Subject: Disinfection robot for hospital rooms

We run cleaning services in hospitals. We need a self-driving robot that disinfects rooms with UV-C light and dry hydrogen peroxide mist, and cleans their air by plasma, so that staff needn't stay in the room. We expect to take 200 a year.

The lamps should total at least 200 W and light the room on every side. While the robot travels through corridors, nobody may be able to touch or knock them. The mist must leave at least 1.5 m above the floor, so that it settles over beds and cabinets. One filling must be at least 2 litres. Light and mist must stop if somebody comes in.

When travelling, the robot may be no more than 1.45 m high, so that staff can see over it, and 600 mm long and wide. It may weigh up to 90 kg. It must reach 0.8 m/s, turn on the spot between beds, climb ramps of 1 in 12, and stop before a stair. It must not tip on a slope of 10 degrees in any direction. Staff will also move it by hand, with up to 150 N.

One charge must last for two hours of full treatment, at a total draw of no more than 500 W. Our docks charge 25.6 V batteries at 10 A. Each has two sprung pins, 50 mm apart and 114 mm above the floor, which stand 20 mm out of the dock's wall and press with up to 20 N each. Allow for parking 8 mm off to either side.

The outside is wiped down daily, and everything must live with peroxide and its own UV-C.

**Design reasoning**

**A high mist outlet on a low robot**

Two demands pull apart: mist from 1.5 m or more, and a travelling height of 1.45 m at most. A fixed tower can't do both, so the head must rise. I give it a stroke of 455 mm. The robot is then 1,282 mm high on the move and 1,737 mm in treatment, with the mist outlets at about 1,700 mm.

The lamps also have to hide. With 25 W tubes, 200 W takes eight; I use nine, 225 W, because they divide by three. Three sit in the neck of the mast and sink into the body with it. The other six stand in pairs in three bays round the body. The bays face 60, 180 and 300 degrees, the neck lamps 0, 120 and 240, so there is a source every 60 degrees.

Hinged doors over the bays would stand out into the room. A door 137 mm wide, hinged at one edge and opened, reaches some 330 mm from the mast, well past the base, where a bed can catch it. Instead each bay holds a drum with a white door on one side and a mirror with two tubes on the other. Half a turn changes them over. The pivot is 160 mm from the mast and the end plates have a radius of 72 mm, so an open drum reaches 232 mm, inside the 250 mm base. The plates also stand further out than the tubes and take the knocks.

**Driving and standing**

I reckon with 81 kg dry and 84 kg filled, or 824 N. A 1 in 12 ramp takes 68 N, and rolling perhaps 15 N more. Two 165 mm hub wheels then need 83 × 0.0825 / 2 = 3.4 N m each, against 6 N m rated. At 700 degrees a second they give 1.0 m/s.

The driven wheels stand on the centre line, with four castors round them. An axle 150 mm further back would free the middle, but the nose would then sweep a circle of some 820 mm. Fixed driven wheels between castors would lose grip at the foot of a ramp, so each rides on a milled 6061 arm under a coil spring. The spring gives about 98 N, which is 98 × 150 / 105 = 140 N at the wheel; with wheel and arm it comes to about 180 N. The rest stays on the castors and keeps the tower upright. Spring-applied brakes of 5 N m hold 10 / 0.0825 = 121 N, well over the ramp's 68 N.

The 13.1 kg battery lies between the wheels. It is 180 mm high and hangs down to 36 mm above the floor, so that its strap clears the deck by 5 mm. Steel chassis plate and deck carry the power parts and the computer. Four posts lift the body frame above them: two 10 mm aluminium plates with four posts between.

**Raising the mast**

A belt would need a brake. A Tr12x3 screw has a thread slope of 3 / (π × 10.5) = 0.09, so it holds whenever friction is above that. If tests show that a worn nut slips, the motor needs a brake. The mast weighs about 80 N, and the sliding mist seal may add 30 N. The drive gives 200 N at 20 mm/s and is limited to that. At 35% efficiency, 200 N takes 200 × 0.003 / 2π / 0.35 = 0.27 N m from a 0.8 N m motor.

The worst case is a rising head caught at its rear edge, 304 mm from the screw. A smooth screw can exceed the limit, so I reckon with twice as much: 400 × 0.304 = 122 N m. Over blocks 120 mm apart on two rails that is about 510 N a block, against a rating of 11.4 kN. The joint between carriage and neck is tighter: its five M5 screws see 400 × 268 / 6 / 5 = 3.6 kN each, and stainless M5 of class 70 bears about 6.4 kN.

A descending head can trap fingers, so the nut only pushes. It hangs on 25 mm shoulder screws with a 6 mm flange between, and can sink 19 mm from under a held mast. Only the mast's weight then bears on the hand, and a switch opens the stop circuit. A hand above the rising head bears 200 − 80 = 120 N; with a limit of 400 N it would bear 320 N. As a smoother screw pushes harder at the same current, the force on the hand is to be measured, and a switch for the way up worked out, as this one only acts downward; whether the mast, which needs 110 N, then starts every time is to be tested.

The neck is an aluminium extrusion: three lamp troughs and the screw ports come in one section, and cutting, drilling and coating finish it.

**Turning the drums**

A drum turns about an upright axis, so its motor meets only friction and inertia. A self-locking worm motor of 0.5 N m and a 3:1 spur pair give 1.35 N m. The current limit allows 2.7 N m, which is 2.7 / 0.072 = 38 N at the rim. Two 6804 bearings carry each drum. The ballasts ride inside it, so only one supply cable passes through the hollow lower pivot, and it twists by half a turn.

**Liquid low, mist high**

Atomising in the head would put liquid and pump on top of the mast. I keep a 3.1 litre HDPE tank and a PP chamber with nine ultrasonic discs in the body. A fan blows the mist up a 36 mm riser, which slides in a PTFE ring, to nine nozzles. Filling goes down the same way from under the crown. The robot calls full at 2.7 litres, and what the tank can't hold spills through a drain under the chassis.

Two folded aluminium ducts, each with filter, plasma cell and fan, clean the air through the rear shells.

**Making 200 a year**

Large covers are 3 mm ABS: vacuum-formed where they curve both ways, cut flat and draped hot where they are plain cylinders. Paint keeps UV-C off the visible ones, except the black apron and slot liner. Injection tools for these would serve only 200 to 600 pieces a year each. Nozzles (1,800 a year) and the chromed lamp cowls (1,200) are small and numerous enough to mould. Most brackets and plates are laser-cut; bearing seats and rail seats are milled.

**Wires, assembly, service**

An energy chain takes four cables to the mast. The safety relay cuts lamps and atomisers at once, lets the wheels brake, then drops their supply. Three presence sensors in the head act on it without the computer.

The chassis is built first, then deck, body frame, tank and mist unit, drums, roof, neck, shells and head. Tubes come out from outside with a quarter turn, the battery downward, the filters through rear panels. The base cover parts at its sides, so it comes off without lifting the body.

**Check against the brief**

- Lamps: met, 225 W, and all hidden in travel.
- Mist height and filling: met, about 1.7 m and 2.7 litres.
- Size: met, 522 long, 500 wide, 1,282 mm high in travel.
- Mass: 81 kg dry is an estimate; weigh the first robot.
- Speed and turning: met, 1.0 m/s and a turning circle of 2 × 262 = 524 mm.
- Ramp: met for torque and clearance. Grip is to be tested: it takes a friction of 83 / 360 = 0.23, and more at the foot, where the springs relax. The apron's front edge overhangs the castors by 90 mm and drops 7.5 mm at the foot of a ramp; it has 10 mm. Higher door sills will stop it.
- Stairs: to be tested. The front sensor sees the floor 114 / tan 22° = 282 mm ahead of the band, 386 mm ahead of the castors' contact. The brakes alone stop 0.8 m/s in about 0.22 m, given a friction of 121 / 360 = 0.34; with less, the sensors must look further ahead.
- Slope of 10 degrees: I estimate 11; to be tested on a tilting floor.
- Hand force of 150 N: the handle tube sees at most 75 N × 214 mm / 577 mm³ = 28 MPa, where welded 6061 bears about 105, and the M6 screws of each foot, 22 mm apart, at most 75 × 214 / 22 = 730 N, where even class 4.6 bears 4.5 kN, so strength is met. Tipping is missed: with blocked castors, about 795 × 0.142 / 1.021 = 111 N at the handle tips it. On a free floor it rolls first. The castors must stand further out and the handle lower, until 150 N can't tip it even as the springs give. How far is to be worked out within the 600 mm; a lower bar shades the rear lamps, the dock contacts must move out with the base, and with castors 40 mm further out the wheels must droop 8.2 mm at the foot of a ramp, where they now have 7. Moving it with a flat battery is missed too, as the brakes are lifted electrically. They need a hand release that works without power; how it reaches the hubs, which swing with their arms, is to be worked out.
- 500 W and two hours: to be tested. The listed consumers add up to about 430 W before losses. For two hours at 80% of its capacity, the battery must hold 1,000 / 0.8 = 1,250 Wh. It holds 1,280 Wh, which then gives 1,280 × 0.8 / 500 = 2.05 hours; 1,024 Wh would give 1.6. Once it has aged by 2.3%, it falls short at 500 W, so it must be larger or the draw proven lower.
- Dock: met for the places of the contacts, 50 mm apart and 114 mm up, the sideways error (their flats reach 9.5 mm to either side), the pins' 40 N (the brakes hold 121 N) and 10 A (the fuse is 15 A). The contacts lie 14 mm inside the handle, the rearmost point, so the 20 mm pins can be pressed in by 6 mm; whether the robot stops that closely is to be tested.
- Stopping for people, daily wiping, and resistance to peroxide and UV-C: to be tested. The presence sensors don't cut the mist fan, which must move behind the treatment contactor. The stop well and the mist nozzles are bare ABS and need paint.

Some weak spots remain to be mended. The discs' fountains have 28 mm of air and may strike the chamber lid, so mist output must be measured, and the chamber made taller if it is low. A light push from the side rocks the tower on its springs; the castors' new places must steady it. Some guard gears will need their centres set by hand. Lamps and atomisers load their 20 A fuse to about 80%, so it runs warm; a larger one needs cable to match.

Still open, as the model that follows has none of these changes:

- Castors and handle: they hold up its release.
- Brake release: trials can start without it, deliveries can't.
- Mist fan's supply, a switch for the mast's way up, and paint on stop well and nozzles: likewise.

design.py (build123d, millimetres) builds the pieces and their assembly, and ends with product, the parts list, where each made piece names the folder of its shop programs. Its other words: bodies: what moves as one, the first standing still; joins: how the copies of a body hold; joints: a tree, each at 0 in the pose drawn; stops: copies that meet at the end of a range; couples: gears, screws, belts and cables; rolls: how it runs on the floor; springs: their two ends; cables: drawn only; order: each copy with the way it comes from, and how far; show: about six seconds of the product at work; along: threaded on before the wire is fixed; yearly: how many are made in a year; spec: the ratings, loads, sizes and flows of such a product; drives: what moves each axis; tools: tool points with their payload; unit: two parts of one bought reducer or screw. Part 1 of 5:

FILE: design.py
"""Mobile disinfection robot: UV-C lamps in three turning guards and a rising mast, dry mist, plasma air cleaning."""
import functools
import math

from build123d import *


# Angles round the mast count from the front (-Y) toward +X. Outlines are corners (x, y) or (x, y, radius).
# ---- Covers: outer profiles as (radius, height above the floor), with the mast raised
WALL = 3
BASE_R, BODY_R = 250, 200
INSIDE_R = BODY_R - WALL
SEAM = 0.5
EDGE_BREAK, FINE_BREAK = 0.3, 0.2  # radii brushed onto sheet metal that is too long for the tumbler; the fine one on sheet under 1 mm
SKIRT_Z, BAND_LOW, BAND_HIGH, WAIST_Z = 37, 95, 133, 322
SKIRT_HOLE_R, SKIRT_NOTCH = 210, (422, 158)
SKIRT_SCREW_R, SKIRT_SCREWS = 218, (14, 60, 120, 166, 194, 240, 300, 346)
APRON = [(232, 10), (228, SKIRT_Z, 5), (0, SKIRT_Z)]
SKIRT = [(0, SKIRT_Z), (248, SKIRT_Z, 12), (BASE_R, BAND_LOW)]
COVER = [(BASE_R, BAND_HIGH), (248, 220, 25), (201, 301, 60), (BODY_R, WAIST_Z)]
BAND_R, BAND_T, BAND_LAP, BAND_MIDDLE = 246.3, 1.5, 14, 14
SONAR_Z, SONAR_D, SONAR_L, SONARS = 114, 16, 16, (25, 75, 140, 220, 285, 335)
DROP_SENSORS, DROP_TILT, DROP_FLAT = (0, 50, 150, 210, 310), 22, 7  # they see the floor 385 ahead of the castors; a stop from 1 m/s takes 350
BREAKER, BREAKER_ANGLE, RELEASE_ANGLE, BEHIND_BAND = (19, 50, 47), 200, 230, BAND_T + 0.25
BUMPER_LOW, BUMPER_HIGH, BUMPER_R, BUMPER_ARC = 64, 86, 260, 116
BUMPER_LEAD_Z = 67.5
SLOT_LOW, SLOT_HIGH, SLOT_ARC, SLOT_R, SLOT_DISC = 234, 262, 140, 255, 80
HOOD_Y, HOOD = -150, [(90, 226), (88, 272, 14), (48, 304, 60), (0, 312)]
LEDGE_R, LEDGE_SCREW_R, LEDGE_SCREWS = 176, 184, (85, 150, 210, 275)
GRILLE_Z, GRILLE_D, GRILLE_PITCH, GRILLE_RINGS, HATCH_RINGS = 266, 2.5, 7, 3, 2
SHELL_TOP, SHOULDER_Z, SHOULDER_EDGE = 1069, 1082, 9
BAYS, SECTORS = (60, 180, 300), (120, 240)
BAY_LOW, BAY_HIGH, BAY_ARC, DOOR_ARC, DOOR_GAP = 376, 987, 42.4, 40, 4
HATCH_ARC, HATCH, FILTER_PANEL = 40, (373, 437), (440, 580)
HATCH_LEDGE, HATCH_SCREW_ARC, HATCH_FRAME_T = 16, 17.5, 4
VENT_D, VENT_PITCH, VENT_COLUMNS = 4.5, 9, 9
INLET_Z, INLET_ROWS, OUTLET_Z, OUTLET_ROWS = 518, 9, 940, 8
BROW_AXIS_Y = 260  # the brow is a cone about an upright axis behind the mast
BROW = [(515, 957), (434, SHOULDER_Z, 40), (0, SHOULDER_Z)]
CAP_SEAM = [(-270, 962), (-231, 962, 10), (-152, SHELL_TOP, 35), (230, SHELL_TOP)]  # (y, z)
CAP_DRAFT, CAP_LOW = 1.3, 955
DISH_Z, CAP_HOLE_R, CAP_SCREW_R = 1063, 86, 93
DISH = [(140, SHOULDER_Z + 1), (113, SHOULDER_Z + 1, 6), (101, DISH_Z, 3), (0, DISH_Z)]
PANEL_HALF, PANEL_LOW, PANEL_BACK = 111, 476, -169.2
PANEL_SEAT_R, PANEL_SEAT_Y = 196.8, -4  # a little tighter than the shell, so that the panel is bonded along its two sides
PANEL_SEAM_Z, PANEL_SEAM_W = 803, 180
PANEL_ROWS = {580: [(110, -155), (102, -198, 14), (60, -216, 80), (0, -221, 300)],
              PANEL_SEAM_Z: [(111, -155), (98, -208, 14), (55, -224, 100), (0, -229, 300)],
              CAP_LOW: [(112, -155), (92, -226, 14), (50, -239, 120), (0, -244, 300)]}
PANEL_SCREW_ARC, PANEL_HOLE = 25, 9
PANEL_SCREWS = [(side * PANEL_SCREW_ARC, z) for z in (534, 714) for side in (-1, 1)]
STOP_Z, WELL_R, WELL_DEPTH, BUTTON_Z, BUTTON_HOLE = 1019, 27, 20, 893, 22.3
WELL_OUTSIDE = [(WELL_R - 1, -WELL_DEPTH - WALL), (WELL_R, -WELL_DEPTH - 2), (WELL_R, 0), (WELL_R + 2, 0), (WELL_R + 2, 1.5)]
WELL_INSIDE, WELL_HOLE = [(WELL_R - 2, 1.5), (WELL_R - 2, -WELL_DEPTH)], 2 * WELL_R + 0.2
CAMERA_Z, CAMERA_SLOT, CAMERA_DENT, CAMERA_FACE = 655, (78, 16), (88, 24), -219
HANDLE_Y, HANDLE_Z, HANDLE_R, HANDLE_D, HANDLE_END, FOOT_ANGLE, FOOT_T = 17, 1021, 234, 22, 114, 105, 24
NECK_R, NECK_FLAT, NECK_LOW, NECK_TOP = 82, 66, 1030, 1500
NECK_LAMPS = (0, 120, 240)
TROUGH_R, TROUGH_BACK, WINDOW_W = 30, 34, 72
HEAD_R, LIGHT_LOW, LIGHT_HIGH = 182, 1632, 1652
BOWL = [(0, NECK_TOP), (83, NECK_TOP, 4), (84.5, 1529, 30), (181, 1605, 32), (HEAD_R, LIGHT_LOW)]
COLLAR_Z, FILLER_R = 1731, 46
DOME = [(HEAD_R, LIGHT_HIGH), (160, 1673, 40), (92, 1708, 80), (62, 1713, 3), (60, COLLAR_Z, 5), (0, COLLAR_Z)]
CROWN = [(67, 1714), (65.5, 1737, 6), (0, 1737)]
PADS, PAD_R, PAD_Z, PAD_TILT, PAD_D, PAD_SLOPE, PAD_H = range(20, 360, 40), 136, 1698, 27, 54, 35, 20
NOZZLE_D, NOZZLE_BORE, NOZZLE_HOLE, NOZZLE_RIM = 14, 10, 14.1, (9, 1.5)
HEAD_SCREWS, HEAD_SCREW_Z, DOME_SCREW_HOLE = (80, 180, 280), 1626, 3.2

# ---- Chassis and wheels
CHASSIS_Z, CHASSIS_T, CHASSIS_R = 70, 6, 240
CHASSIS_TOP = CHASSIS_Z + CHASSIS_T
WHEEL_D, WHEEL_W, WHEEL_X, RIM_R, AXLE_D, AXLE_L, AXLE_FLAT = 165, 45, 160, 62, 16, 27, 6
AXLE_Z, HUB_CABLE, HUB_CLIP = WHEEL_D / 2, 6, (113, -52)
BRAKE_D, BRAKE_L = 68, 18  # two brakes of 5 N m give 121 N: 1.4 m/s2, or a slope of 8 degrees
ARM_X, ARM_T, ARM_L, ARM_Z = 145, 24, 105, 46  # the pivot hangs low, so that a wheel's load changes by only 0.44 of its pull
ARM_SWING = (-4, 5.5)  # 7 mm of droop for the foot of a 5 degree ramp, 10 mm of bump; more droop would let the robot tip on 10 degrees
ARM_EYE, ARM_TOP, ARM_TAIL, SPRING_AT, BUFFER_AT_TAIL = 12, 58, 182, 150, 172  # from the arm's pivot
ARM_WEB, ARM_JAW = (139, 151), 10
PIN_D, PIN_L, BUSH_D, CAP_PITCH = 10, 40, 12, 32
FORK_W, FORK_GAP, FORK_FOOT, FORK_SCREWS = 50, 26.4, 6, [(-13, -25), (13, -25)]
SPRING_D, SPRING_WIRE, SPRING_L, SPRING_POCKET = 20, 2.5, 68, 3
SPRING_FREE, SPRING_COILS, SPRING_SEAT_D = 87, 14, 20.6
SEAT_D, SEAT_THREAD, SPIGOT_L, BUFFER_R, BUFFER_H = 22, 15, 8, 4.2, 5
CASTOR_R, CASTOR_ANGLES, CASTOR_PITCH, CASTOR_D, CASTOR_TRAIL, CASTOR_T = 179, (27, 153, 207, 333), 48, 50, 17, 2.6  # as far out as they can swivel inside the apron
BATTERY, BATTERY_PLUG = (200, 184, 180), (-78, 93, 141)
BATTERY_Z, TRAY_SCREWS = 36, [(x, y) for x in (-48, 48) for y in (-105, 105)]  # with the robot on a stand, the battery comes out downward in its tray
BATTERY_PAD, PAD_SQUEEZE = 6, 2
TRAY_T, TRAY_HALF, STRAP_SCREWS = 2, 114, [(x, y) for x in (-18, 18) for y in (-106, 106)]
DECK_Z, DECK_T, DECK_R = 227, 4, 232
DECK_TOP = DECK_Z + DECK_T
POST_D, POST_THREAD = 20, 19
DECK_POSTS = [(-40, -150), (40, -150), (-56, 121.5), (56, 121.5)]
CHASSIS_WAYS = [(0, -186), (0, 192)]
BODY_POSTS = [(-95, -88), (95, -88), (-40, 146), (40, 146)]
DECK_WAY_D, DECK_WAYS = 30, [(0, 122), (86, 130), (-86, 130), (50, -108), (-50, -108)]
BRACKETS, BRACKET_SCREW_R, BRACKET_T, COVER_SCREW_Z = (64, 116, 244, 296), 229, 4, 141
LIDAR_Y, LIDAR_Z, LIDAR_W, LIDAR_PITCH, LIDAR_EARS = -200, 181, 60, 40, 52
LIDAR_SCREWS = [(-LIDAR_EARS, LIDAR_Y), (LIDAR_EARS, LIDAR_Y)]
LINER = [(-212, -44), (0, -168, 60), (212, -44)]
CONTACT_Y, CONTACT_PITCH, CONTACT_D, CONTACT_L, CONTACT_THREAD = 224, 50, 20, 18, 10
CONTACT_BLOCK, CONTACT_SCREWS = (104, 12, 50), [(-44, 0), (44, 0)]
SOCKET_ANGLE, SOCKET_D, SOCKET_HOLE, SOCKET_NUT, SOCKET_GRIP = 160, 20, 20.2, (23, 2), BAND_T + 0.4  # GX20 panel socket, M20 x 1
# Boxed units: length, width, height, pitch of the two screw ears, and where they stand (x, y, turn)
COMPUTER, COMPUTER_AT = (130, 120, 52, 142), (-72, 6, 90)
WHEEL_DRIVER, WHEEL_DRIVER_AT = (130, 90, 32, 142), (52, 6, 90)
SAFETY_RELAY, SAFETY_RELAY_AT = (90, 23, 70, 102), (124, 30, 90)
CONVERTER, CONVERTER_AT = (56, 28, 24, 68), (0, -78, 0)
SENSOR_HUB, SENSOR_HUB_AT = (46, 26, 22, 58), (-84, 98, 0)
CONTACTOR, CONTACTOR_AT = (44, 40, 58, 56), (0, 160, 0)
FUSE, FUSE_AT = (44, 22, 26, 56), (-78, 166, 0)
LAMP_RELAY, LAMP_RELAY_AT = (56, 36, 28, 68), (80, 168, 0)
LAMP_CONTACTOR, LAMP_CONTACTOR_AT = (36, 28, 40, 48), (120, 118, 90)
CHARGE_DIODE, CHARGE_DIODE_AT = (44, 22, 26, 56), (160, 125, -52)
BUS, BUS_AT = (46, 26, 26, 58), (84, 98, 0)
CHASSIS_BOXES = [(FUSE, FUSE_AT), (CONTACTOR, CONTACTOR_AT), (LAMP_RELAY, LAMP_RELAY_AT), (CHARGE_DIODE, CHARGE_DIODE_AT), (LAMP_CONTACTOR, LAMP_CONTACTOR_AT)]
DECK_BOXES = [(COMPUTER, COMPUTER_AT), (WHEEL_DRIVER, WHEEL_DRIVER_AT), (SAFETY_RELAY, SAFETY_RELAY_AT), (CONVERTER, CONVERTER_AT), (SENSOR_HUB, SENSOR_HUB_AT), (BUS, BUS_AT)]
EAR_T, SOCKET_SINK, CABLE_BEND = 2, 1, 5  # cables bend at five diameters where there is room

# ---- Body frame and lift
PLATE_T, FLOOR_Z, ROOF_Z = 10, 330, 995
FLOOR_TOP, ROOF_TOP = FLOOR_Z + PLATE_T, ROOF_Z + PLATE_T
FRAME_H = ROOF_Z - FLOOR_TOP
RAIL_X, RAIL_Y, RAIL_POST, REAR_POST = 42, -126, 25, 20
RAIL_W, RAIL_SHOULDER = 15, 1.5
POST_DOWELS, DOWEL_L, DOWEL_DEPTH, DOWEL_FIT, DOWEL_HOLE = [(-8, -8), (8, 8)], 16, 10, 4.02, 7
REAR_POSTS = [(-94, 137), (94, 137)]
RAIL_L, RAIL_PITCH, RAIL_HOLES, RAIL_H, RAIL_SEAT, BLOCK_PITCH = 650, 60, 11, 28, 9.7, 26  # profile rail 15, ISO 12090
BLOCK_ZS, STROKE = (839, 959), 455
CARRIAGE_W, CARRIAGE_T, CARRIAGE_LOW, NECK_BASE_T = 122, 12, 800, 8
CARRIAGE_Y, CARRIAGE_TOP = RAIL_Y + RAIL_H, NECK_LOW - NECK_BASE_T
CARRIAGE_SCREWS = range(-50, 51, 25)
SCREW_Y, SCREW_D, SCREW_LEAD, JOURNAL_D = -122, 12, 3, 8  # Tr12x3
NUT_Z, NUT_BLOCK, NUT_D, NUT_PCD, NUT_FLANGE, NUT_SCREW_X = 890, (46, 47, 20), 22, 32, 6, 17
NUT_GUIDE, PINCH_Y, PINCH_D, PINCH_L, PINCH_WAY = (5, 25, 4), -16.5, 6, 25, (40, 924)  # the nut only pushes: it can sink 19 from under a mast that is held up
SCREW_BEARING, THRUST_SINK, HOUSING_W, HOUSING_H, HOUSING_PITCH, SCREW_WAY, NUT_SEAT = (8, 22, 7), 3, 46, 14, 36, 18, 22.2
LIFT_PILLAR, LIFT_PLATE_T, LIFT_PCD, LIFT_BOSS, LIFT_MOTOR_L = 45, 3, 32, 25, 124
THRUST_GAP = 0.2  # under the housing, so that its screws clamp the outer rings
FLOAT, LEAD_IN = 1.5, 0.8  # end play of the upper bearings; chamfer of every bearing seat
LIFT_FACE = FLOOR_Z - LIFT_PILLAR - LIFT_PLATE_T
SHELL_SCREW_ARC = 14
FLOOR_WAY_D = 30
FLOOR_WAYS = [(*spot, FLOOR_WAY_D) for spot in ((-36, -170), (36, -170), (156, 4), (-172, 2))]
ROOF_WAYS = [(-45, -172, 24), (45, -172, 24), (172, 2, 16), (-172, 2, 16)]
HARNESS_R = 118
ANCHOR_H, ANCHOR_SCREWS, FOOT_SCREW_X, FOOT_SEAT, FOOT_BORE = 28, [(-22, -185), (22, -185)], 11, -207, 14
FOOT_PIN = (8, 16, 6)  # shoulder, its length, thread: the shoulders carry the handle, not the shell between
CARRIER_Y, CARRIER_T, CARRIER_LOW, CARRIER_HIGH = RAIL_Y - RAIL_POST, 4, 420, 930
CARRIER_ZS = (450, 700, 890)
BOARD, BOARD_Z, BOARD_PITCH, BOARD_T, BOARD_LIFT = (114, 160), 795, (104, 150), 1.6, 6
CLINCH_D, BOARD_HOLE = 4.2, 3.2
PLUGS = {**{name: (-49, y) for name, y in (("left guard", 59), ("left switches", 40), ("rear guard", 21), ("left air", 5), ("level", -7), ("lift switches", -23),
                                           ("air sensor", -41), ("CAN", -59))},
         **{name: (49, y) for name, y in (("right guard", 59), ("right switches", 40), ("rear switches", 23), ("right air", 8), ("pump", -5), ("mist fan", -18),
                                          ("lift motor", -42))}, "supply": (36, -71)}
LIMIT_X, SWITCH_D, SWITCH_L, BUTTON_L, STOP_L = 17, 8, 27, 28, 32
SWITCH_GAP = 0.8  # each switch is screwed in to this far from its flag, and locked
LIFT_FLAG, LIFT_FLAG_SEAT = (8, 10), 7.98  # the lift's flag is a steel pin, flush in the nut bracket
SPEAKER, SPEAKER_Z = (36, 50, 18, 48), 490
AIR_SENSOR, AIR_SENSOR_Z = (36, 60, 22, 48), 565
CAMERA, CAMERA_PITCH, CAMERA_EARS, CAMERA_BACK = (25, 25, 90), 45, 52, -189.5

# ---- Lamp guards
PIVOT_R, DRUM_R, END_T = 160, 72, 3
DRUM_LOW, DRUM_HIGH = BAY_LOW + DOOR_GAP, BAY_HIGH - DOOR_GAP
DRUM_MID, DRUM_INNER = (DRUM_LOW + DRUM_HIGH) / 2, DRUM_HIGH - DRUM_LOW - 2 * END_T
TUBE_D, TUBE_L, PIN_PITCH = 26, 437, 12.7  # T8 with G13 caps, IEC 60061
HOLDER_SPAN = 438  # the longest tube of IEC 60081 is 437.4
TUBE_X, TUBE_OUT, HOLDER_H, HOLDER_T, HOLDER_FOOT, HOLDER_SCREW = 27, 37, 22, 10, 2.5, 8
MIRROR_OUT, MIRROR_T, LINING_T = TUBE_OUT - HOLDER_H, 1, 0.5
NECK_TUBE_Z, LINING_PITCH = 1270, 230
COWL_H, COWL_WALL, COWL_SCREWS = 69, 2, [(-16, -54), (16, -54)]
COWL_CORNER, COWL_FILLET = 4, COWL_WALL / 2  # inside corners have half the wall, and the edge outside them one wall more
COWL_FOOT, COWL_HEAD = [(29, -65), (58, -36), (58, -16)], [(28, -40), (42, -26), (42, -18)]
STILE, RIB_T, RIB_SCREWS = 12, 10, [(-32, 26), (32, 26)]
STILE_Y = -MIRROR_OUT + MIRROR_T + STILE / 2
GUARD_BEARING, PIVOT_BORE, PIVOT_FLANGE, PIVOT_PCD = (20, 32, 7), 12, (42, 5), 33
BALLAST = (96, 32, 24, 108)
MODULE, GEAR_TEETH, PINION_TEETH, BACKLASH = 1, 60, 20, 0.15
GEAR_Z, GEAR_HUB, GEAR_W, PINION_Z, PINION_W, PINION_HUB = 1006, 8, 8, 1013, 10, 6.5
GEAR_HUB_D, PINION_HUB_D, PIVOT_FLAT, WORM_SHAFT, WORM_FLAT, WORM_TAIL = 32, 16, 9.4, 6, 2.5, 72.5
CENTRES = MODULE * (GEAR_TEETH + PINION_TEETH) / 2
DRIVE_TURN, DRIVE_PILLAR, DRIVE_T, DRIVE_PILLARS = 22, 25, 3, [(60, -22), (60, 22), (-36, 13)]
WORM_HOLES = [(x, y) for x in (-8, 25) for y in (-9, 9)]
FLAG_R, STOP_PINS, GEAR_BORE, PIN_SEAT = 23, (11, 169), 20.05, 3.97
FLAG_ANGLES = (210, 30)  # open and shut; the flag is a solid steel screw head, and the gear lies 4.8 from the switches

# ---- Mist and air
TANK_LOBE, TANK_REACH, TANK_H, TANK_WALL, DRIP_T, DRIP_H = 110, 150, 110, 3, 2, 14  # 3.1 litres
TANK_Z, DRAIN_Z, SPOUT_AT = FLOOR_TOP + DRIP_T, 17, (-16, -164)
DRAIN_D, DRAIN_WAY, DRAIN_LOW = 20, 23, 25
SPILL_AT, SPILL_TURN, SPILL_HOLE, SPILL_RISE, SPILL_REACH = (38, -82), 35, 18, 21, 20  # an overfilled tank spills 56 below the chamber's lid
SHELF_Z, SHELF_T, SHELF_REACH, SHELF_PILLARS = 461, 4, 183, [(-32, -173), (32, -173)]
SHELF_TOP, SHELF_WAY_D = SHELF_Z + SHELF_T, 16
CHAMBER_D, CHAMBER_BORE, CHAMBER_H, CHAMBER_FLOOR, CHAMBER_SCREW_R, LID_T, GASKET_T = 156, 136, 62, 10, 73, 8, 2
GASKET_FREE, TANK_PAD, BUNG = 3, 13, (2 * FILLER_R + 4, 2 * FILLER_R - 10, 10)  # closed-cell foam, drawn free: each is squeezed by about 30%
LID_Z = SHELF_TOP + CHAMBER_H + GASKET_T
ATOMISERS, ATOMISER_R, ATOMISER_FIRST, ATOMISER_STEP, ATOMISER_EYE = 9, 48, 40, 35, 16
DISC, DISC_SEAL, DISC_SEAT = (20, 1.2), (25, 5), (26, 4.2)  # diameter and height; the seal is drawn free, and the clamp ring squeezes its rubber by 21%
CLAMP_RING, CLAMP_SCREW_RS = (132, 56, 3), (35, 57)  # a row of screws on either side of the seals
OVERFLOW_D, OVERFLOW_L, LIQUID_DEPTH = 20, 55, 26  # the discs lie 28 deep, with 28 of air above for their fountains
BLEED_D, BLEED_Z = 1.2, 2  # 30 ml/min run back to the tank, so that the chamber empties when the pump stops
DUCT_D, DUCT_LOW, DUCT_TOP, RISER_D, RISER_LOW, PIPE_WALL = 42, 520, 1020, 36, 1004, 2
GLAND_D, GLAND_BORE, GLAND_L, GLAND_SOCKET, GROOVE_D, GROOVE_W, GROOVE_Z = 48, 36.4, 31, 10, 43.3, 3.2, 19  # the groove of a PTFE rod seal 36 x 43.3 x 3.2
SLIDE_RING_D, SLIDE_RING_W, SEAL_CORD = 39, 3, 2.5  # the riser slides in a PTFE ring, so that the mast sinks by its weight; an O-ring presses it on
DUCT_SEAL_Z = DUCT_TOP - GLAND_SOCKET + GROOVE_Z
GLAND_MOUTH, RISER_NOSE = (4, 7), (0.8, 3)  # lead-in cones: width and length
RISER_WAY, OVERFLOW_WAY = 38, 22
OVERFLOW_HOLE, DIP_HOLE, TAP_HOLE, VENT_SPOT = 25, 11, 14, (53, 72)  # pipe, hose and stems squeeze the tank's grommets by 17%
RISER_SOCKET = [(27, 0), (27, 3), (21, 3), (21, 16)]
FAN_AT, FLOAT_AT, FEED_AT, DIP_AT, LEAD_AT = (0, -47), (-42, 24), (42, 24), (-42, -82), (-46, -80)
MIST_FAN = (40, 20, 32)
PUMP, MIST_DRIVER, SHELF_UNIT_R = (36, 36, 60, 48), (60, 34, 90, 72), 100
AIR_W, AIR_FACE, AIR_BACK, AIR_T = 100, 165, 124, 1.5
AIR_H = ROOF_Z - SHELF_TOP
AIR_SCREWS, AIR_COVER_ZS = [(-30, -156), (30, -156)], (600, 860)  # clear of the tank: a module comes out sideways, and bares the mist chamber's lid
CELL_Z, CELL_L, CELL_PITCH, AIR_LEAD_Z, AIR_LEAD_D = 730, 180, 150, 860, 12
AIR_FAN, AIR_FAN_T, AIR_FAN_PITCH, FILTER_W, FILTER_T = 80, 25, 71.5, 86, 20
COLLAR_W, COLLAR_R, AIR_GASKET = 90, 191.4, 8  # the collar's edge sinks 30% into the gasket on the cover
PORT_R, LOBE_WAY_R, LOBE_WAY_D, MAST_CABLE, WIPER_T = 72, 48, 22, 5, 2
GLAND_THREAD, LAMP_LEAD_D = 12, 6
GLANDS, LOOP_Z, HOP_Z = [(11, 55), (-11, 55), (0, 37)], 1005, 1598
CHAIN_D, CHAIN_R, CHAIN_L, CHAIN_X, CHAIN_Y, CHAIN_Z = 14, 28, 355, 14, -94, 838  # the energy chain hangs between the right air duct and the neck
LINK_W, LINK_H, LINK_BACK, LINK_T, LINK_PITCH, LINK_TONGUE = 17, 16, 10.5, 2.5, 6.4, 12
CHAIN_BRACKET_T, CHAIN_BRACKET_SCREWS = 2, (13, 29)
HEAD_PILLAR, HEAD_DECK_R, HEAD_DECK_T, RADAR_R = 55, 112, 4, 96
HEAD_DECK_Z = NECK_TOP + WALL + HEAD_PILLAR
HEAD_BALLAST_R, LIGHT_R, LIGHT_BOARD, LIGHT_PITCH, LIGHT_PLUG_X, RADAR = 58, 91, (70, 26), 60, 21, (24, 22, 10, 36)
FUNNEL_T, FUNNEL_Z, FUNNEL_LIP, LUG = 2, 1622, 1620, (30, 10, 8)
FUNNEL_WINDOW_R, FUNNEL_WINDOW_W, FUNNEL_WINDOW_TOP, FUNNEL_LEG = 180, 12, 1657, 15  # the skirt is cut away behind the light band, but for three legs
CUP, CUP_T, CUP_OUTLET = [(55, 0), (49, 0, 3), (44, -38, 10), (8, -42), (0, -42)], 1.5, 8  # it passes 1.6 litres a minute, less than standpipe and spill hose do
RISER_L = FUNNEL_Z - FUNNEL_T - RISER_LOW

PITCH = {3: 0.5, 4: 0.7, 5: 0.8, 6: 1, 8: 1.25, 12: 1.5}  # ISO 261; M12 is the cable glands' fine thread
FINE = {6: 0.75, 8: 1}  # the switches' threads
CLEAR = {3: 3.4, 4: 4.5, 5: 5.5, 6: 6.6, 8: 9}  # ISO 273 medium
PILOT = {2.9: 2.3, 3.5: 2.7}  # for thread-forming screws in plastics
FLATS = {3: 5.5, 4: 7, 5: 8}
HEADS = {"ISO4762": {4: (7, 4), 5: (8.5, 5), 6: (10, 6)}, "ISO10642": {4: (8.96, 0)}, "ISO4026": {}, "TAPPING": {2.9: (5.5, 2.4), 3.5: (6.6, 2.9)},
         "ISO7380": {3: (5.7, 1.65), 4: (7.6, 2.2), 5: (9.5, 2.75), 6: (10.5, 3.3), 8: (14, 4.4)}, "ISO4017": {6: (10, 4)}}
UP, DOWN = (Align.CENTER, Align.CENTER, Align.MIN), (Align.CENTER, Align.CENTER, Align.MAX)
FLIP, FRONT, BACK, RIGHT, LEFT = Rot(180, 0, 0), Rot(90, 0, 0), Rot(-90, 0, 0), Rot(0, 90, 0), Rot(0, -90, 0)  # where +Z turns to
CUT = Mode.SUBTRACT


# ---------------------------------------------------------------- Sketch and feature helpers
def turn(angle):
    return Rot(0, 0, angle)


def polar(radius, angle):
    return radius * math.sin(math.radians(angle)), -radius * math.cos(math.radians(angle))


def ring(radius, angles):
    return [polar(radius, angle) for angle in angles]


def grid(width, length=None):
    return [(x * width / 2, y * (length or width) / 2) for x in (-1, 1) for y in (-1, 1)]


def radial(angle, radius, z):
    """A place on a round wall, with its Z pointing outward and its Y upward."""
    return turn(angle) * Pos(0, -radius, z) * FRONT


def spread(places, spots):
    """The (x, y) of the spots in each of the places."""
    return [tuple((place * Pos(*spot)).position)[:2] for place in places for spot in spots]


def mirrored(half):
    """The corners, followed by their mirror image across x = 0."""
    return [*half, *((-x, *rest) for x, *rest in reversed(half) if x)]


def on_line(a, b, height):
    """The x at which the line from a to b has that height."""
    return a[0] + (b[0] - a[0]) * (height - a[1]) / (b[1] - a[1])


def outline(corners, plane=Plane.XY):
    """A closed sketch through corners, rounded where they have a radius."""
    points, stops = [Vector(*corner[:2]) for corner in corners], []
    for k, (corner, point) in enumerate(zip(corners, points)):
        back, ahead = (points[k - 1] - point).normalized(), (points[(k + 1) % len(points)] - point).normalized()
        reach = corner[2] / math.tan(math.radians(back.get_angle(ahead)) / 2) if corner[2:] else 0
        stops.append((point + back * reach, point + ahead * reach, -back))
    with BuildSketch(plane) as sketch:
        with BuildLine():
            for (_, last, _), (start, end, way) in zip(stops[-1:] + stops, stops):
                Line(last, start)
                if (end - start).length:
                    TangentArc(start, end, tangent=way)
        make_face()
    return sketch.sketch


def inset(corners, wall, level=False, closed=False):
    """The parallel of a run of corners, wall to its left. level keeps the ends at their heights, or on the axis."""
    points, out = [Vector(*corner[:2]) for corner in corners], []
    ways = [(b - a).normalized() for a, b in zip(points, points[1:] + points[:closed])]
    for k, (corner, point) in enumerate(zip(corners, points)):
        before, after = ways[k - 1 if closed else max(k - 1, 0)], ways[min(k, len(ways) - 1)]
        shift = Vector(-before.Y - after.Y, before.X + after.X) * (wall / (1 + before.dot(after)))
        if level and k in (0, len(ways)):
            shift -= after * (shift.Y / after.Y if point.X else shift.X / after.X)
        out.append((round(point.X + shift.X, 9), point.Y + shift.Y, *(r - wall * math.copysign(1, before.cross(after).Z) for r in corner[2:])))
    return out


def strip(corners, thickness, plane=Plane.XY):
    """The section of a bent sheet that lies to the left of the corners."""
    return outline([*corners, *reversed(inset(corners, thickness))], plane)


def lathe(corners, mode=Mode.ADD):
    """Revolves a closed section (radius, z) about Z."""
    revolve(outline(corners, Plane.XZ), Axis.Z, mode=mode)


def spun(profile, wall=0):
    """The solid of revolution within a rising profile, wall inside it."""
    corners = inset(profile, wall, level=True)
    with BuildPart() as solid:
        lathe([*corners, *((0, end[1]) for end in (corners[-1], corners[0]) if end[0])])
    return solid.part


def rod(diameter, low, high, at=((0, 0),), mode=Mode.ADD, plane=Plane.XY):
    with Locations(*[plane.location * Pos(x, y, low) for x, y in at]):
        Cylinder(diameter / 2, high - low, align=UP, mode=mode)


def sleeve(outside, bore, length):
    with BuildPart() as part:
        rod(outside, 0, length)
        Hole(bore / 2)
    return part.part


def slab(width, length, low, high, at=((0, 0),), radius=0, mode=Mode.ADD, plane=Plane.XY):
    with BuildSketch(plane.offset(low)) as sketch:
        with Locations(*at):
            RectangleRounded(width, length, radius) if radius else Rectangle(width, length)
    extrude(sketch.sketch, high - low, mode=mode)


def hexagon(flats, low, high, mode=Mode.ADD):
    with BuildSketch(Plane.XY.offset(low)) as sketch:
        RegularPolygon(flats / 2, 6, major_radius=False)
    extrude(sketch.sketch, high - low, mode=mode)


def arc_wall(inner, outer, low, high, arc, angle=0, mode=Mode.ADD):
    """A piece of a round wall, arc degrees wide about that angle."""
    section = outline([(inner, low), (outer, low), (outer, high), (inner, high)], Plane.XZ.rotated((0, 0, angle - 90 - arc / 2)))
    revolve(section, Axis.Z, arc, mode=mode)


def holes(diameter, places, depth=None):
    """Holes down from each place: through all, or to a depth."""
    with Locations(*places):
        Cylinder(diameter / 2, depth, align=DOWN, mode=CUT) if depth else Hole(diameter / 2)


def tapped(size, places, depth):
    """Blind threads, with the tap drill running on."""
    holes(size, places, depth)
    holes(round(size - PITCH[size], 1), places, depth + 3 * PITCH[size])


def break_edges(edges, radius):
    """Rounds cut edges as the deburring brush does; without a radius, they stay as the laser leaves them."""
    if radius:
        fillet(edges, radius)


def cut_edges(sheet):
    """The edges round a bent strip that runs along Z: those of its two ends, and of its two outermost sides."""
    return list(dict.fromkeys(edge for axis in (Axis.Z, Axis.X) for end in (0, -1) for edge in sheet.faces().sort_by(axis)[end].edges()))


def bearing_seats(diameter, places, depth):
    with Locations(*places):
        CounterSinkHole(diameter / 2, diameter / 2 + LEAD_IN, depth, 90)


def rosette(rings):
    return [(0, 0), *(spot for k in range(1, rings + 1) for spot in ring(k * GRILLE_PITCH, range(0, 360, 60 // k)))]


def stand(at, z=0):
    return Pos(at[0], at[1], z) * turn(at[2])


def ears(unit):
    return [(-unit[3] / 2, 0), (unit[3] / 2, 0)]


def level(spots, z):
    return [Pos(x, y, z) for x, y in spots]


def under(spots, z):
    return [Pos(x, y, z) * FLIP for x, y in spots]


# ---------------------------------------------------------------- Places
BAY_AT = [turn(angle) * Pos(0, -PIVOT_R) for angle in BAYS]
DRIVE_AT = [bay * turn(DRIVE_TURN) for bay in BAY_AT]
SECTOR_AT = [turn(angle) for angle in SECTORS]
FOOT_AT = [turn(FOOT_ANGLE), turn(-FOOT_ANGLE)]
PAD_AT = [turn(angle) * Pos(0, -PAD_R, PAD_Z) * Rot(PAD_TILT, 0, 0) for angle in PADS]
BROW_TILT = math.degrees(math.atan2(BROW[1][1] - BROW[0][1], BROW[0][0] - BROW[1][0]))
STOP_AT = Pos(0, BROW_AXIS_Y - on_line(*BROW[:2], STOP_Z), STOP_Z) * Rot(BROW_TILT, 0, 0)
BUTTON_AT = Pos(0, -237, BUTTON_Z) * Rot(95.5, 0, 0)
FLANK = math.degrees(math.atan2(WINDOW_W - TROUGH_BACK, 2 * (NECK_FLAT - TROUGH_R)))
FLANK_AT = Pos(TROUGH_BACK / 2, -TROUGH_R) * turn(FLANK)
LAMP_LEADS = [FLANK_AT * Pos(0, -18, end * (HOLDER_SPAN + HOLDER_T) / 2) * LEFT for end in (-1, 1)]
LINING_SCREWS = [Rot(0, side, 0) * FLANK_AT * Pos(0, -24, end * LINING_PITCH / 2) * LEFT for side in (0, 180) for end in (-1, 1)]
FLARE_TILT = math.degrees(math.atan2(COVER[2][1] - COVER[1][1], COVER[1][0] - COVER[2][0]))
GRILLE_AT = [sector * Pos(0, -on_line(*COVER[1:3], GRILLE_Z), GRILLE_Z) * Rot(FLARE_TILT, 0, 0) for sector in SECTOR_AT]
DROP_AT = [radial(angle, BAND_R, SONAR_Z) for angle in DROP_SENSORS]
DRAIN_SPOT = spread(SECTOR_AT[1:], [SPOUT_AT])[0]
SHELL_SCREWS = [radial(side * SHELL_SCREW_ARC, BODY_R, z + PLATE_T / 2) for z in (FLOOR_Z, ROOF_Z) for side in (-1, 1)]


# ---------------------------------------------------------------- Covers
def skirt_opening():
    with BuildSketch() as opening:
        Circle(SKIRT_HOLE_R)
        RectangleRounded(*SKIRT_NOTCH, 10)  # room for the wheels
        with Locations(*ring(CASTOR_R, CASTOR_ANGLES)):  # and for the castors to swivel
            Circle(CASTOR_TRAIL + CASTOR_D / 2 + 2)
    return opening.sketch


def make_apron():
    with BuildPart() as apron:
        add(spun(APRON))
        add(spun(APRON, WALL), mode=CUT)
        extrude(skirt_opening(), BAND_LOW, mode=CUT)
        holes(CLEAR[5], ring(SKIRT_SCREW_R, SKIRT_SCREWS))
    return apron.part


def make_skirt():
    with BuildPart() as skirt:
        add(spun(SKIRT))
        add(spun(SKIRT, WALL), mode=CUT)
        extrude(skirt_opening(), BAND_LOW, mode=CUT)
        holes(CLEAR[5], ring(SKIRT_SCREW_R, SKIRT_SCREWS))
        holes(4, [radial(angle, BASE_R, BUMPER_LEAD_Z) for angle in (0, 180)], 6)
    return skirt.part


COVER_SCREWS = [radial(angle, on_line(*COVER[:2], COVER_SCREW_Z), COVER_SCREW_Z) for angle in BRACKETS]


def cover_body(wall=0, profile=COVER):
    with BuildPart() as body:
        add(spun(profile, wall))
        with Locations((0, HOOD_Y)):
            add(spun(HOOD, wall))
    return body.part


def cover_half(side):
    """The base cover parts at its sides, so that it comes off under the body"""
    with BuildPart() as cover:
        add(cover_body())
        add(cover_body(WALL), mode=CUT)
        split(bisect_by=Plane((0, side * SEAM, 0), z_dir=(0, side, 0)))
        sunk([place for place in COVER_SCREWS if place.position.Y * side > 0])
    return cover.part


def make_rear_base_cover():
    with BuildPart() as cover:
        add(cover_half(1))
        holes(GRILLE_D, [grille * Pos(x, y, 1) for grille in GRILLE_AT for x, y in rosette(GRILLE_RINGS)], 6)
    return cover.part


def make_front_base_cover():
    with BuildPart() as cover:
        add(cover_half(-1))
        with BuildSketch(Plane.XY.offset(SLOT_LOW)):
            SlotArc(Edge.make_three_point_arc(*ring(SLOT_R, (-SLOT_ARC / 2, 0, SLOT_ARC / 2))), SLOT_DISC)
        extrude(amount=SLOT_HIGH - SLOT_LOW, dir=(0, 0, 1), mode=CUT)
    return cover.part


def make_cover_ledge():
    """The floor of the lidar slot; its rim steadies the base covers."""
    flare = inset(COVER, WALL + 0.3)[1:3]
    with BuildPart() as ledge:
        lathe([(LEDGE_R, 0), (on_line(*flare, DECK_TOP), 0), (on_line(*flare, SLOT_LOW), WALL), (LEDGE_R, WALL)])
        slab(LIDAR_W - 2, LIDAR_W + 38, 0, WALL, [(0, LIDAR_Y + 20)], 28, CUT)
        holes(CLEAR[4], ring(LEDGE_SCREW_R, LEDGE_SCREWS) + LIDAR_SCREWS)
    return ledge.part


def shell_blank():
    """A third of the body's wall, with half a lamp bay at each side."""
    with BuildPart() as shell:
        arc_wall(INSIDE_R, BODY_R, WAIST_Z + SEAM, SHELL_TOP - SEAM, 120 - math.degrees(SEAM / BODY_R))
        for angle in (-BAYS[0], BAYS[0]):
            arc_wall(INSIDE_R - 1, BODY_R + 1, BAY_LOW, BAY_HIGH, BAY_ARC, angle, CUT)
    return shell.part


def make_front_shell():
    with BuildPart() as shell:
        add(shell_blank())
        arc_wall(INSIDE_R - 1, BODY_R + 1, CAP_LOW, SHOULDER_Z, 62, mode=CUT)  # under the brow
        arc_wall(INSIDE_R - 1, BODY_R + 1, 595, 920, 36, mode=CUT)  # behind the grey panel
        for side in (-1, 1):  # the top edge falls toward the brow
            fall = [(-26, 1039), (6, 1062), (26, 1069), (26, 1075), (-26, 1075)]
            extrude(outline([(side * x, z) for x, z in fall], Plane(radial(side * 38, BODY_R, 0))), 12, both=True, mode=CUT)
        holes(CLEAR[4], [radial(angle, BODY_R + 1, z) for angle, z in PANEL_SCREWS], 6)
    return shell.part


def vents(z, rows):
    step = math.degrees(VENT_PITCH / BODY_R)
    return [radial(step * (i - (VENT_COLUMNS - 1) / 2), BODY_R + 1, z + VENT_PITCH * (k - (rows - 1) / 2)) for i in range(VENT_COLUMNS) for k in range(rows)]


def sunk(places):
    """Countersunk holes for M4 (ISO 10642) through a cover."""
    with Locations(*places):
        CounterSinkHole(CLEAR[4] / 2, 4.5, 6, 90)


@functools.cache
def make_right_shell():
    with BuildPart() as shell:
        add(shell_blank())
        arc_wall(INSIDE_R - 1, BODY_R + 1, HATCH[0] - SEAM, FILTER_PANEL[1] + SEAM, HATCH_ARC + math.degrees(2 * SEAM / BODY_R), mode=CUT)
        holes(VENT_D, vents(OUTLET_Z, OUTLET_ROWS), 6)
        holes(FOOT_PIN[0] + 2, [radial(FOOT_ANGLE - SECTORS[0] + math.degrees(x / BODY_R), BODY_R + 1, HANDLE_Z) for x in (-FOOT_SCREW_X, FOOT_SCREW_X)], 6)
        sunk(SHELL_SCREWS)
    return shell.part


def make_left_shell():
    with BuildPart() as shell:
        mirror(make_right_shell(), Plane.YZ)
    return shell.part


def hatch_screws(heights, radius=BODY_R):
    return [radial(side * HATCH_SCREW_ARC, radius, sum(heights) / 2) for side in (-1, 1)]


def make_service_hatch():
    with BuildPart() as hatch:
        arc_wall(INSIDE_R, BODY_R, *HATCH, HATCH_ARC)
        holes(GRILLE_D, [radial(math.degrees(x / BODY_R), BODY_R + 1, sum(HATCH) / 2 + y) for x, y in rosette(HATCH_RINGS)], 6)
        sunk(hatch_screws(HATCH))
    return hatch.part


def make_filter_panel():
    with BuildPart() as panel:
        arc_wall(INSIDE_R, BODY_R, *FILTER_PANEL, HATCH_ARC)
        holes(VENT_D, vents(INLET_Z, INLET_ROWS), 6)
        sunk(hatch_screws(FILTER_PANEL))
    return panel.part


def make_hatch_frame():
    ledge = math.degrees(2 * HATCH_LEDGE / INSIDE_R)
    with BuildPart() as frame:
        arc_wall(INSIDE_R - HATCH_FRAME_T, INSIDE_R, HATCH[0] - 12, FILTER_PANEL[1] + 12, HATCH_ARC + 7)
        arc_wall(INSIDE_R - 5, BODY_R, HATCH[0] + 5, FILTER_PANEL[1] - 5, HATCH_ARC - ledge, mode=CUT)
        holes(4, hatch_screws(HATCH) + hatch_screws(FILTER_PANEL), 8)
    return frame.part


def drawn_in(z):
    return max(z - CAP_LOW, 0) * math.tan(math.radians(CAP_DRAFT))


def nose_section(z, wall=0):
    return inset(mirrored(PANEL_ROWS[min(z, CAP_LOW)])[::-1], wall + drawn_in(z), level=True)


@functools.cache
def nose_body(wall=0):
    """The swelling of the grey panel on the body's wall, round at its lower end."""
    low, radius = min(PANEL_ROWS), PANEL_SEAT_R + WALL - wall
    with BuildPart() as body:
        loft([outline(nose_section(z, wall), Plane.XY.offset(z)) for z in (*PANEL_ROWS, SHOULDER_Z)], ruled=True)
        with BuildSketch(Plane.XY.offset(low)):
            add(outline(nose_section(low, wall)))
            split(bisect_by=Plane.YZ)
        revolve(axis=Axis((0, 0, low), (0, 1, 0)), revolution_arc=180)
        with BuildSketch(Plane.XZ.offset(-CAMERA_FACE - wall)):  # dent round the camera's slot
            with Locations((0, CAMERA_Z)):
                SlotOverall(CAMERA_DENT[0] + 0.6 * wall, CAMERA_DENT[1] + 0.6 * wall, rotation=90)
        extrude(amount=12, taper=-57, mode=CUT)
        rod(2 * radius, PANEL_LOW - 20, SHOULDER_Z, [(0, PANEL_SEAT_Y)])
        root = [edge for edge in body.edges() if PANEL_LOW < (p := edge @ 0.5).Z < SHELL_TOP and p.Y < -100 and abs(math.hypot(p.X, p.Y - PANEL_SEAT_Y) - radius) < 0.01]
        fillet(root, 3 + wall)
    return body.part


def seam_section(gap, z, corners=4):
    """The side view between the edge of the shoulder cap and that height."""
    *line, end = inset(CAP_SEAM, -gap)[:corners]
    return outline([*line, end[:2], (end[0], z), (line[0][0], z)], Plane.YZ)


def below_seam(gap=0):
    with BuildPart() as below:
        extrude(seam_section(gap, WAIST_Z), BASE_R, both=True)
        rod(2 * DISH[0][0], ROOF_TOP, SHOULDER_Z, mode=CUT)
    return below.part


def panel_outline():
    with BuildSketch(Plane.XZ.offset(-PANEL_BACK)) as shape:
        with Locations((0, PANEL_LOW + 400)):
            SlotOverall(800, 2 * PANEL_HALF, rotation=90)
    return shape.sketch


def make_front_panel():
    with BuildPart() as panel:
        add(nose_body())
        extrude(panel_outline(), BASE_R, mode=Mode.INTERSECT)
        add(below_seam(SEAM), mode=Mode.INTERSECT)
        add(nose_body(WALL), mode=CUT)
        with BuildSketch(Plane.XZ):
            with Locations((0, CAMERA_Z)):
                SlotOverall(*CAMERA_SLOT, rotation=90)
        extrude(amount=BASE_R, mode=CUT)
        with BuildSketch(Plane.XY.offset(PANEL_SEAM_Z)):  # the seam across the panel is a groove
            with Locations((0, -BODY_R)):
                Rectangle(PANEL_SEAM_W, 80)
            add(outline(nose_section(PANEL_SEAM_Z, SEAM)), mode=CUT)
        extrude(amount=SEAM, both=True, mode=CUT)
        holes(BUTTON_HOLE, [BUTTON_AT * Pos(0, 0, 2)], 8)  # IEC 60947-5-1 panel hole
        holes(PANEL_HOLE, [radial(angle, 235, z) for angle, z in PANEL_SCREWS], 36)
    return panel.part


def make_camera_window():
    with BuildPart() as window:
        with BuildSketch():
            SlotOverall(*CAMERA_DENT, rotation=90)
        extrude(amount=1)
    return window.part


def cap_plan(wall=0):
    radius = BODY_R + drawn_in(SHELL_TOP) - wall
    with BuildSketch(Plane.XY.offset(CAP_LOW)) as plan:
        Circle(radius)
        add(outline(nose_section(CAP_LOW, wall)))
        fillet([v for v in plan.vertices() if v.Y < -1 and abs(math.hypot(v.X, v.Y) - radius) < 0.01], 11 + wall)
    return plan.sketch


@functools.cache
def cap_body(wall=0):
    with BuildPart() as body:
        extrude(cap_plan(wall), SHOULDER_Z + 1 - CAP_LOW, taper=CAP_DRAFT)
        with Locations((0, BROW_AXIS_Y)):
            add(spun(BROW, wall), mode=Mode.INTERSECT)
        upright = [face for face in body.faces() if abs(face.normal_at().Z) < 0.1]
        top = [edge for face in body.faces() if face.normal_at().Z > 0.1 for edge in face.edges()]
        fillet([edge for face in upright for edge in face.edges() if edge in top], SHOULDER_EDGE - wall)
        lathe([*inset(DISH, wall), (0, SHOULDER_Z + 9), (DISH[0][0], SHOULDER_Z + 9)], CUT)  # the stowed head lies in this dish
    return body.part


def make_shoulder_cap():
    with BuildPart() as cap:
        add(cap_body())
        add(below_seam(), mode=CUT)
        add(cap_body(WALL), mode=CUT)
        holes(2 * CAP_HOLE_R, [(0, 0, DISH_Z)])
        holes(CLEAR[4], level(ring(CAP_SCREW_R, BAYS), DISH_Z))
        holes(WELL_HOLE, [STOP_AT * Pos(0, 0, 2)], 8)
    return cap.part


def make_stop_well():
    with BuildPart() as well:
        lathe([(BUTTON_HOLE / 2, -WELL_DEPTH - WALL), *WELL_OUTSIDE, *WELL_INSIDE, (BUTTON_HOLE / 2, -WELL_DEPTH)])
    return well.part


def make_handle_bar():
    with BuildPart() as bar:
        with BuildSketch(Plane.XZ.rotated((0, 0, HANDLE_END - 90))):
            with Locations((HANDLE_R, 0)):
                Circle(HANDLE_D / 2)
                Circle(HANDLE_D / 2 - PIPE_WALL, mode=CUT)
        revolve(axis=Axis.Z, revolution_arc=360 - 2 * HANDLE_END)
    return bar.part


def make_handle_foot():
    outer, inner = spread([turn(-FOOT_ANGLE) * Pos(0, HANDLE_Y)], [polar(HANDLE_R + side * 13, HANDLE_END) for side in (1, -1)])
    seats = [Pos(x, FOOT_SEAT) * FRONT for x in (-FOOT_SCREW_X, FOOT_SCREW_X)]
    with BuildPart() as foot:
        extrude(outline([(-28, -190), (-28, -207, 8), (30, -252, 24), outer, inner, (41, -224, 8), (21, -211, 8), (21, -190)]), FOOT_T / 2, both=True)
        rod(2 * BODY_R, -FOOT_T, FOOT_T, mode=CUT)
        holes(FOOT_PIN[0] + 0.3, seats, 12)
        holes(FOOT_BORE, [seat * FLIP for seat in seats], 45)
    return foot.part


def trough(wall=0):
    """One lamp trough of the neck with the flat beside it."""
    return inset(mirrored([(60, -NECK_FLAT), (WINDOW_W / 2, -NECK_FLAT, 4), (TROUGH_BACK / 2, -TROUGH_R, 2)]), -wall)


def neck_section():
    with BuildSketch() as void:
        Circle(NECK_R - WALL)
        with PolarLocations(0, 3):
            add(outline([*trough(WALL), (-60, -90), (60, -90)]), mode=CUT)
        with Locations(*[turn(angle) * Pos(0, -PORT_R - 5) for angle in BAYS]):  # screw ports
            SlotOverall(21, 11, rotation=90, mode=CUT)
        fillet([v for v in void.vertices() if abs(math.hypot(v.X, v.Y) - NECK_R + WALL) < 0.01], 1)
    with BuildSketch() as section:
        Circle(NECK_R)
        with PolarLocations(0, 3):
            add(outline([*trough(), (-60, -90), (60, -90)]), mode=CUT)
        add(void.sketch, mode=CUT)
    return section.sketch


def make_neck():
    length, middle = NECK_TOP - NECK_LOW, NECK_TUBE_Z - NECK_LOW
    with BuildPart() as neck:
        extrude(neck_section(), length)
        tapped(5, level(ring(PORT_R, BAYS), length) + under(ring(PORT_R, BAYS), 0), 14)
        backs = [radial(angle, TROUGH_R, middle) * turn(end) for angle in NECK_LAMPS for end in (0, 180)]
        holes(3, [back * Pos(0, HOLDER_SPAN / 2 - HOLDER_SCREW) for back in backs], WALL)
        holes(3, [turn(angle) * Pos(0, 0, middle) * screw for angle in NECK_LAMPS for screw in LINING_SCREWS], WALL)
        holes(LAMP_LEAD_D, [turn(angle) * Pos(0, 0, middle) * lead for angle in NECK_LAMPS for lead in LAMP_LEADS], WALL)
    return neck.part

def make_head_bowl():
    with BuildPart() as bowl:
        add(spun(BOWL))
        add(spun(BOWL, WALL), mode=CUT)
        floor = NECK_TOP + WALL
        holes(RISER_WAY, [(0, 0, floor)], WALL)
        holes(CLEAR[5], level(ring(PORT_R, BAYS), floor), WALL)
        holes(LOBE_WAY_D, level(ring(LOBE_WAY_R, BAYS), floor), WALL)
        holes(DOME_SCREW_HOLE, [radial(angle, HEAD_R + 1, HEAD_SCREW_Z) for angle in HEAD_SCREWS], 6)
    return bowl.part


def make_light_band():
    with BuildPart() as band:
        arc_wall(HEAD_R - WALL, HEAD_R, 0.1, LIGHT_HIGH - LIGHT_LOW - 0.1, 359.9)
    return band.part


def dome_body(wall=0, profile=DOME):
    slope = math.radians(PAD_SLOPE)
    pad = [(PAD_D / 2 + PAD_H * math.tan(slope), -PAD_H), (PAD_D / 2, 0, 7), (0, 0)]
    with BuildPart() as body:
        add(spun(profile, wall))
        with Locations(*PAD_AT):
            add(spun(pad, wall))
    return body.part


def make_head_dome():
    with BuildPart() as dome:
        add(dome_body())
        add(dome_body(WALL), mode=CUT)
        holes(2 * FILLER_R, [(0, 0, COLLAR_Z)], WALL)
        holes(NOZZLE_HOLE, PAD_AT, WALL)
    return dome.part


def make_mist_nozzle():
    r, bore = NOZZLE_D / 2, NOZZLE_BORE / 2
    with BuildPart() as nozzle:
        lathe([(bore, -7), (r - 0.6, -7), (r - 0.1, -6.5), (r, 0), (NOZZLE_RIM[0], 0), NOZZLE_RIM, (bore - 0.15, NOZZLE_RIM[1])])
    return nozzle.part


def make_crown():
    with BuildPart() as crown:
        add(spun(CROWN))
        add(spun(CROWN, WALL), mode=CUT)
    return crown.part


def make_guard_door():
    with BuildPart() as door:
        arc_wall(INSIDE_R, BODY_R, 0, DRUM_HIGH - DRUM_LOW, DOOR_ARC)
    return door.part


def make_sensor_band(edge_break=EDGE_BREAK):
    with BuildPart() as band:
        arc_wall(BAND_R - BAND_T, BAND_R, BAND_LOW - BAND_LAP, BAND_HIGH + BAND_LAP, 359.9, BAND_MIDDLE)
        seam = band.edges().filter_by(Axis.Z)
        arc_wall(BAND_R - 5, BASE_R, SONAR_Z - 15, SONAR_Z + 15, 20, 180, CUT)  # for the charging contacts
        break_edges([edge for edge in band.faces().filter_by(GeomType.CYLINDER).edges() if edge not in seam], edge_break)
        holes(SONAR_D, [radial(angle, BAND_R + 1, SONAR_Z) for angle in (*SONARS, BREAKER_ANGLE, RELEASE_ANGLE)], 5)
        holes(SOCKET_HOLE, [radial(SOCKET_ANGLE, BAND_R + 1, SONAR_Z)], 5)
        with BuildSketch(*map(Plane, DROP_AT)):
            Circle(SONAR_D / 2)
            with Locations((0, DROP_FLAT + 1)):
                Rectangle(SONAR_D, 2, mode=CUT)
        extrude(amount=4, both=True, mode=CUT)
        holes(CLEAR[5], COVER_SCREWS, 8)
    return band.part


def make_bumper():
    seat = [(on_line(*SKIRT[1:], z), z) for z in (BUMPER_HIGH, BUMPER_LOW)]
    with BuildPart() as bumper:
        revolve(outline([*seat, (BUMPER_R, BUMPER_LOW, 5), (BUMPER_R, BUMPER_HIGH, 5)], Plane.XZ.rotated((0, 0, -90 - BUMPER_ARC / 2))), Axis.Z, BUMPER_ARC)
    return bumper.part


# ---------------------------------------------------------------- Lamp guards: the lamps face -Y and the door +Y
STILES = [(-TUBE_X, STILE_Y), (TUBE_X, STILE_Y)]
PIVOT_SCREWS = ring(PIVOT_PCD / 2, BAYS)


def make_guard_end():
    with BuildPart() as plate:
        rod(2 * DRUM_R, 0, END_T)
        rod(2 * INSIDE_R - 0.4, 0, END_T, [(0, -PIVOT_R)], Mode.INTERSECT)
        holes(PIVOT_BORE + 2, [(0, 0)])
        holes(3, PIVOT_SCREWS)
        holes(CLEAR[4], STILES)
        holes(CLEAR[3], COWL_SCREWS + RIB_SCREWS)
    return plate.part


def make_guard_reflector(edge_break=EDGE_BREAK):
    with BuildPart() as mirror_sheet:
        extrude(strip(mirrored([(-68, -MIRROR_OUT - 8), (-60, -MIRROR_OUT, 1.5)]), MIRROR_T), DRUM_INNER / 2 - SEAM, both=True)
        break_edges(cut_edges(mirror_sheet), edge_break)
        face = Pos(0, -MIRROR_OUT) * FRONT
        holes(CLEAR[3], [face * Pos(*spot) for spot in grid(2 * TUBE_X, HOLDER_SPAN - 2 * HOLDER_SCREW)], MIRROR_T)
        holes(LAMP_LEAD_D, [face * Pos(*spot) for spot in grid(2 * TUBE_X - 20, HOLDER_SPAN + HOLDER_T)], MIRROR_T)  # lamp leads
    return mirror_sheet.part


def cowl_body(wall=0):
    foot, head = (inset(mirrored([(*corner, COWL_CORNER) for corner in half]), wall, closed=True) for half in (COWL_FOOT, COWL_HEAD))
    with BuildPart() as body:
        loft([outline(foot), outline(head, Plane.XY.offset(COWL_H - wall))], ruled=True)
        fillet(body.faces().sort_by(Axis.Z)[-1].edges(), COWL_FILLET + COWL_WALL - wall)
    return body.part


def make_mirror_cowl():
    with BuildPart() as room:
        add(cowl_body(COWL_WALL))
        with Locations(*COWL_SCREWS):  # screw bosses
            Cone(2.9, 3.6, 40, align=UP, mode=CUT)
        fillet([edge for edge in room.edges(Select.NEW) if edge.center().Z > COWL_WALL], COWL_FILLET / 2)
    with BuildPart() as cowl:
        add(cowl_body())
        add(room.part, mode=CUT)
        with Locations(*COWL_SCREWS):
            Cone(PILOT[2.9] / 2, 1.07, 7.5, align=UP, mode=CUT)
    return cowl.part


def make_neck_reflector(edge_break=FINE_BREAK):
    wing = (on_line((TROUGH_BACK / 2, TROUGH_R), (WINDOW_W / 2, NECK_FLAT), NECK_FLAT - 1), 1 - NECK_FLAT)
    with BuildPart() as lining:
        extrude(strip(mirrored([wing, (TROUGH_BACK / 2, -TROUGH_R, 2.5)]), LINING_T), HOLDER_SPAN / 2 + HOLDER_T + SEAM, both=True)
        break_edges(cut_edges(lining), edge_break)
        ends = [Pos(0, -TROUGH_R - LINING_T) * FRONT * turn(end) for end in (0, 180)]
        holes(CLEAR[3], [end * Pos(0, HOLDER_SPAN / 2 - HOLDER_SCREW) for end in ends] + [screw * FLIP for screw in LINING_SCREWS], LINING_T)
        holes(LAMP_LEAD_D, [lead * FLIP for lead in LAMP_LEADS], LINING_T)
    return lining.part


def make_uv_tube():
    with BuildPart() as tube:
        rod(TUBE_D, 14 - TUBE_L / 2, TUBE_L / 2 - 14)
        rod(TUBE_D - 1.5, -TUBE_L / 2, TUBE_L / 2)
        rod(2.4, -TUBE_L / 2 - 7, TUBE_L / 2 + 7, [(-PIN_PITCH / 2, 0), (PIN_PITCH / 2, 0)])
    return tube.part


def make_lamp_holder():
    """G13 twist-lock holder: the tube's axis is Z, its cap lies against z = 0, the foot is toward +Y."""
    with BuildPart() as holder:
        rod(TUBE_D + 1, 0, HOLDER_T)
        slab(TUBE_D + 1, HOLDER_H, 0, HOLDER_T, [(0, HOLDER_H / 2)])
        slab(16, HOLDER_FOOT, -14, 0, [(0, HOLDER_H - HOLDER_FOOT / 2)])
        rod(PIN_PITCH + 2.4, 0, 8, mode=CUT)
        slab(3, 15, 0, 8, [(0, -7.5)], mode=CUT)
        holes(CLEAR[3], [Pos(0, HOLDER_H, -HOLDER_SCREW) * BACK], HOLDER_FOOT)
    return holder.part


def make_guard_stile():
    with BuildPart() as stile:
        slab(STILE, STILE, -DRUM_INNER / 2, DRUM_INNER / 2)
        tapped(4, [end * Pos(0, 0, DRUM_INNER / 2) for end in (Pos(), FLIP)], 11)
        holes(3, [Pos(0, -STILE / 2, side * (HOLDER_SPAN / 2 - HOLDER_SCREW)) * FRONT for side in (-1, 1)], STILE)
        holes(4, [Pos(0, -STILE / 2, z) * FRONT for z, _ in ears(BALLAST)], STILE)
    return stile.part


def make_door_rib():
    with BuildPart() as rib:
        slab(108, 28, 0, RIB_T, [(0, 33)], 3)
        rod(2 * INSIDE_R - 0.2, 0, RIB_T, [(0, -PIVOT_R)], Mode.INTERSECT)
        holes(PILOT[2.9], RIB_SCREWS)
    return rib.part


def pivot_profile(shoulder, end):
    """The outside of a hollow pivot, from its flange to its end."""
    (flange, thick), r = PIVOT_FLANGE, GUARD_BEARING[0] / 2
    return [(flange / 2, 0), (flange / 2, thick), (r + 1.8, thick), (r + 1.8, shoulder), (r, shoulder), (r, end - 0.6), (r - 0.6, end)]


LOWER_PIVOT = pivot_profile(DRUM_LOW - FLOOR_TOP, DRUM_LOW - FLOOR_Z - 1)
UPPER_PIVOT = pivot_profile(ROOF_Z - DRUM_HIGH, GEAR_Z + GEAR_HUB + GEAR_W - DRUM_HIGH)


def pivot(profile):
    with BuildPart() as part:
        lathe([*profile, (PIVOT_BORE / 2, profile[-1][1]), (PIVOT_BORE / 2, 0)])
        holes(CLEAR[3], PIVOT_SCREWS)
    return part.part


def make_lower_pivot():
    return pivot(LOWER_PIVOT)


def make_upper_pivot():
    with BuildPart() as part:
        add(pivot(UPPER_PIVOT))
        slab(2, 12, GEAR_Z - DRUM_HIGH, UPPER_PIVOT[-1][1], [(-PIVOT_FLAT - 1, 0)], mode=CUT, plane=Plane(turn(DRIVE_TURN)))  # flat for the gear's set screw
    return part.part
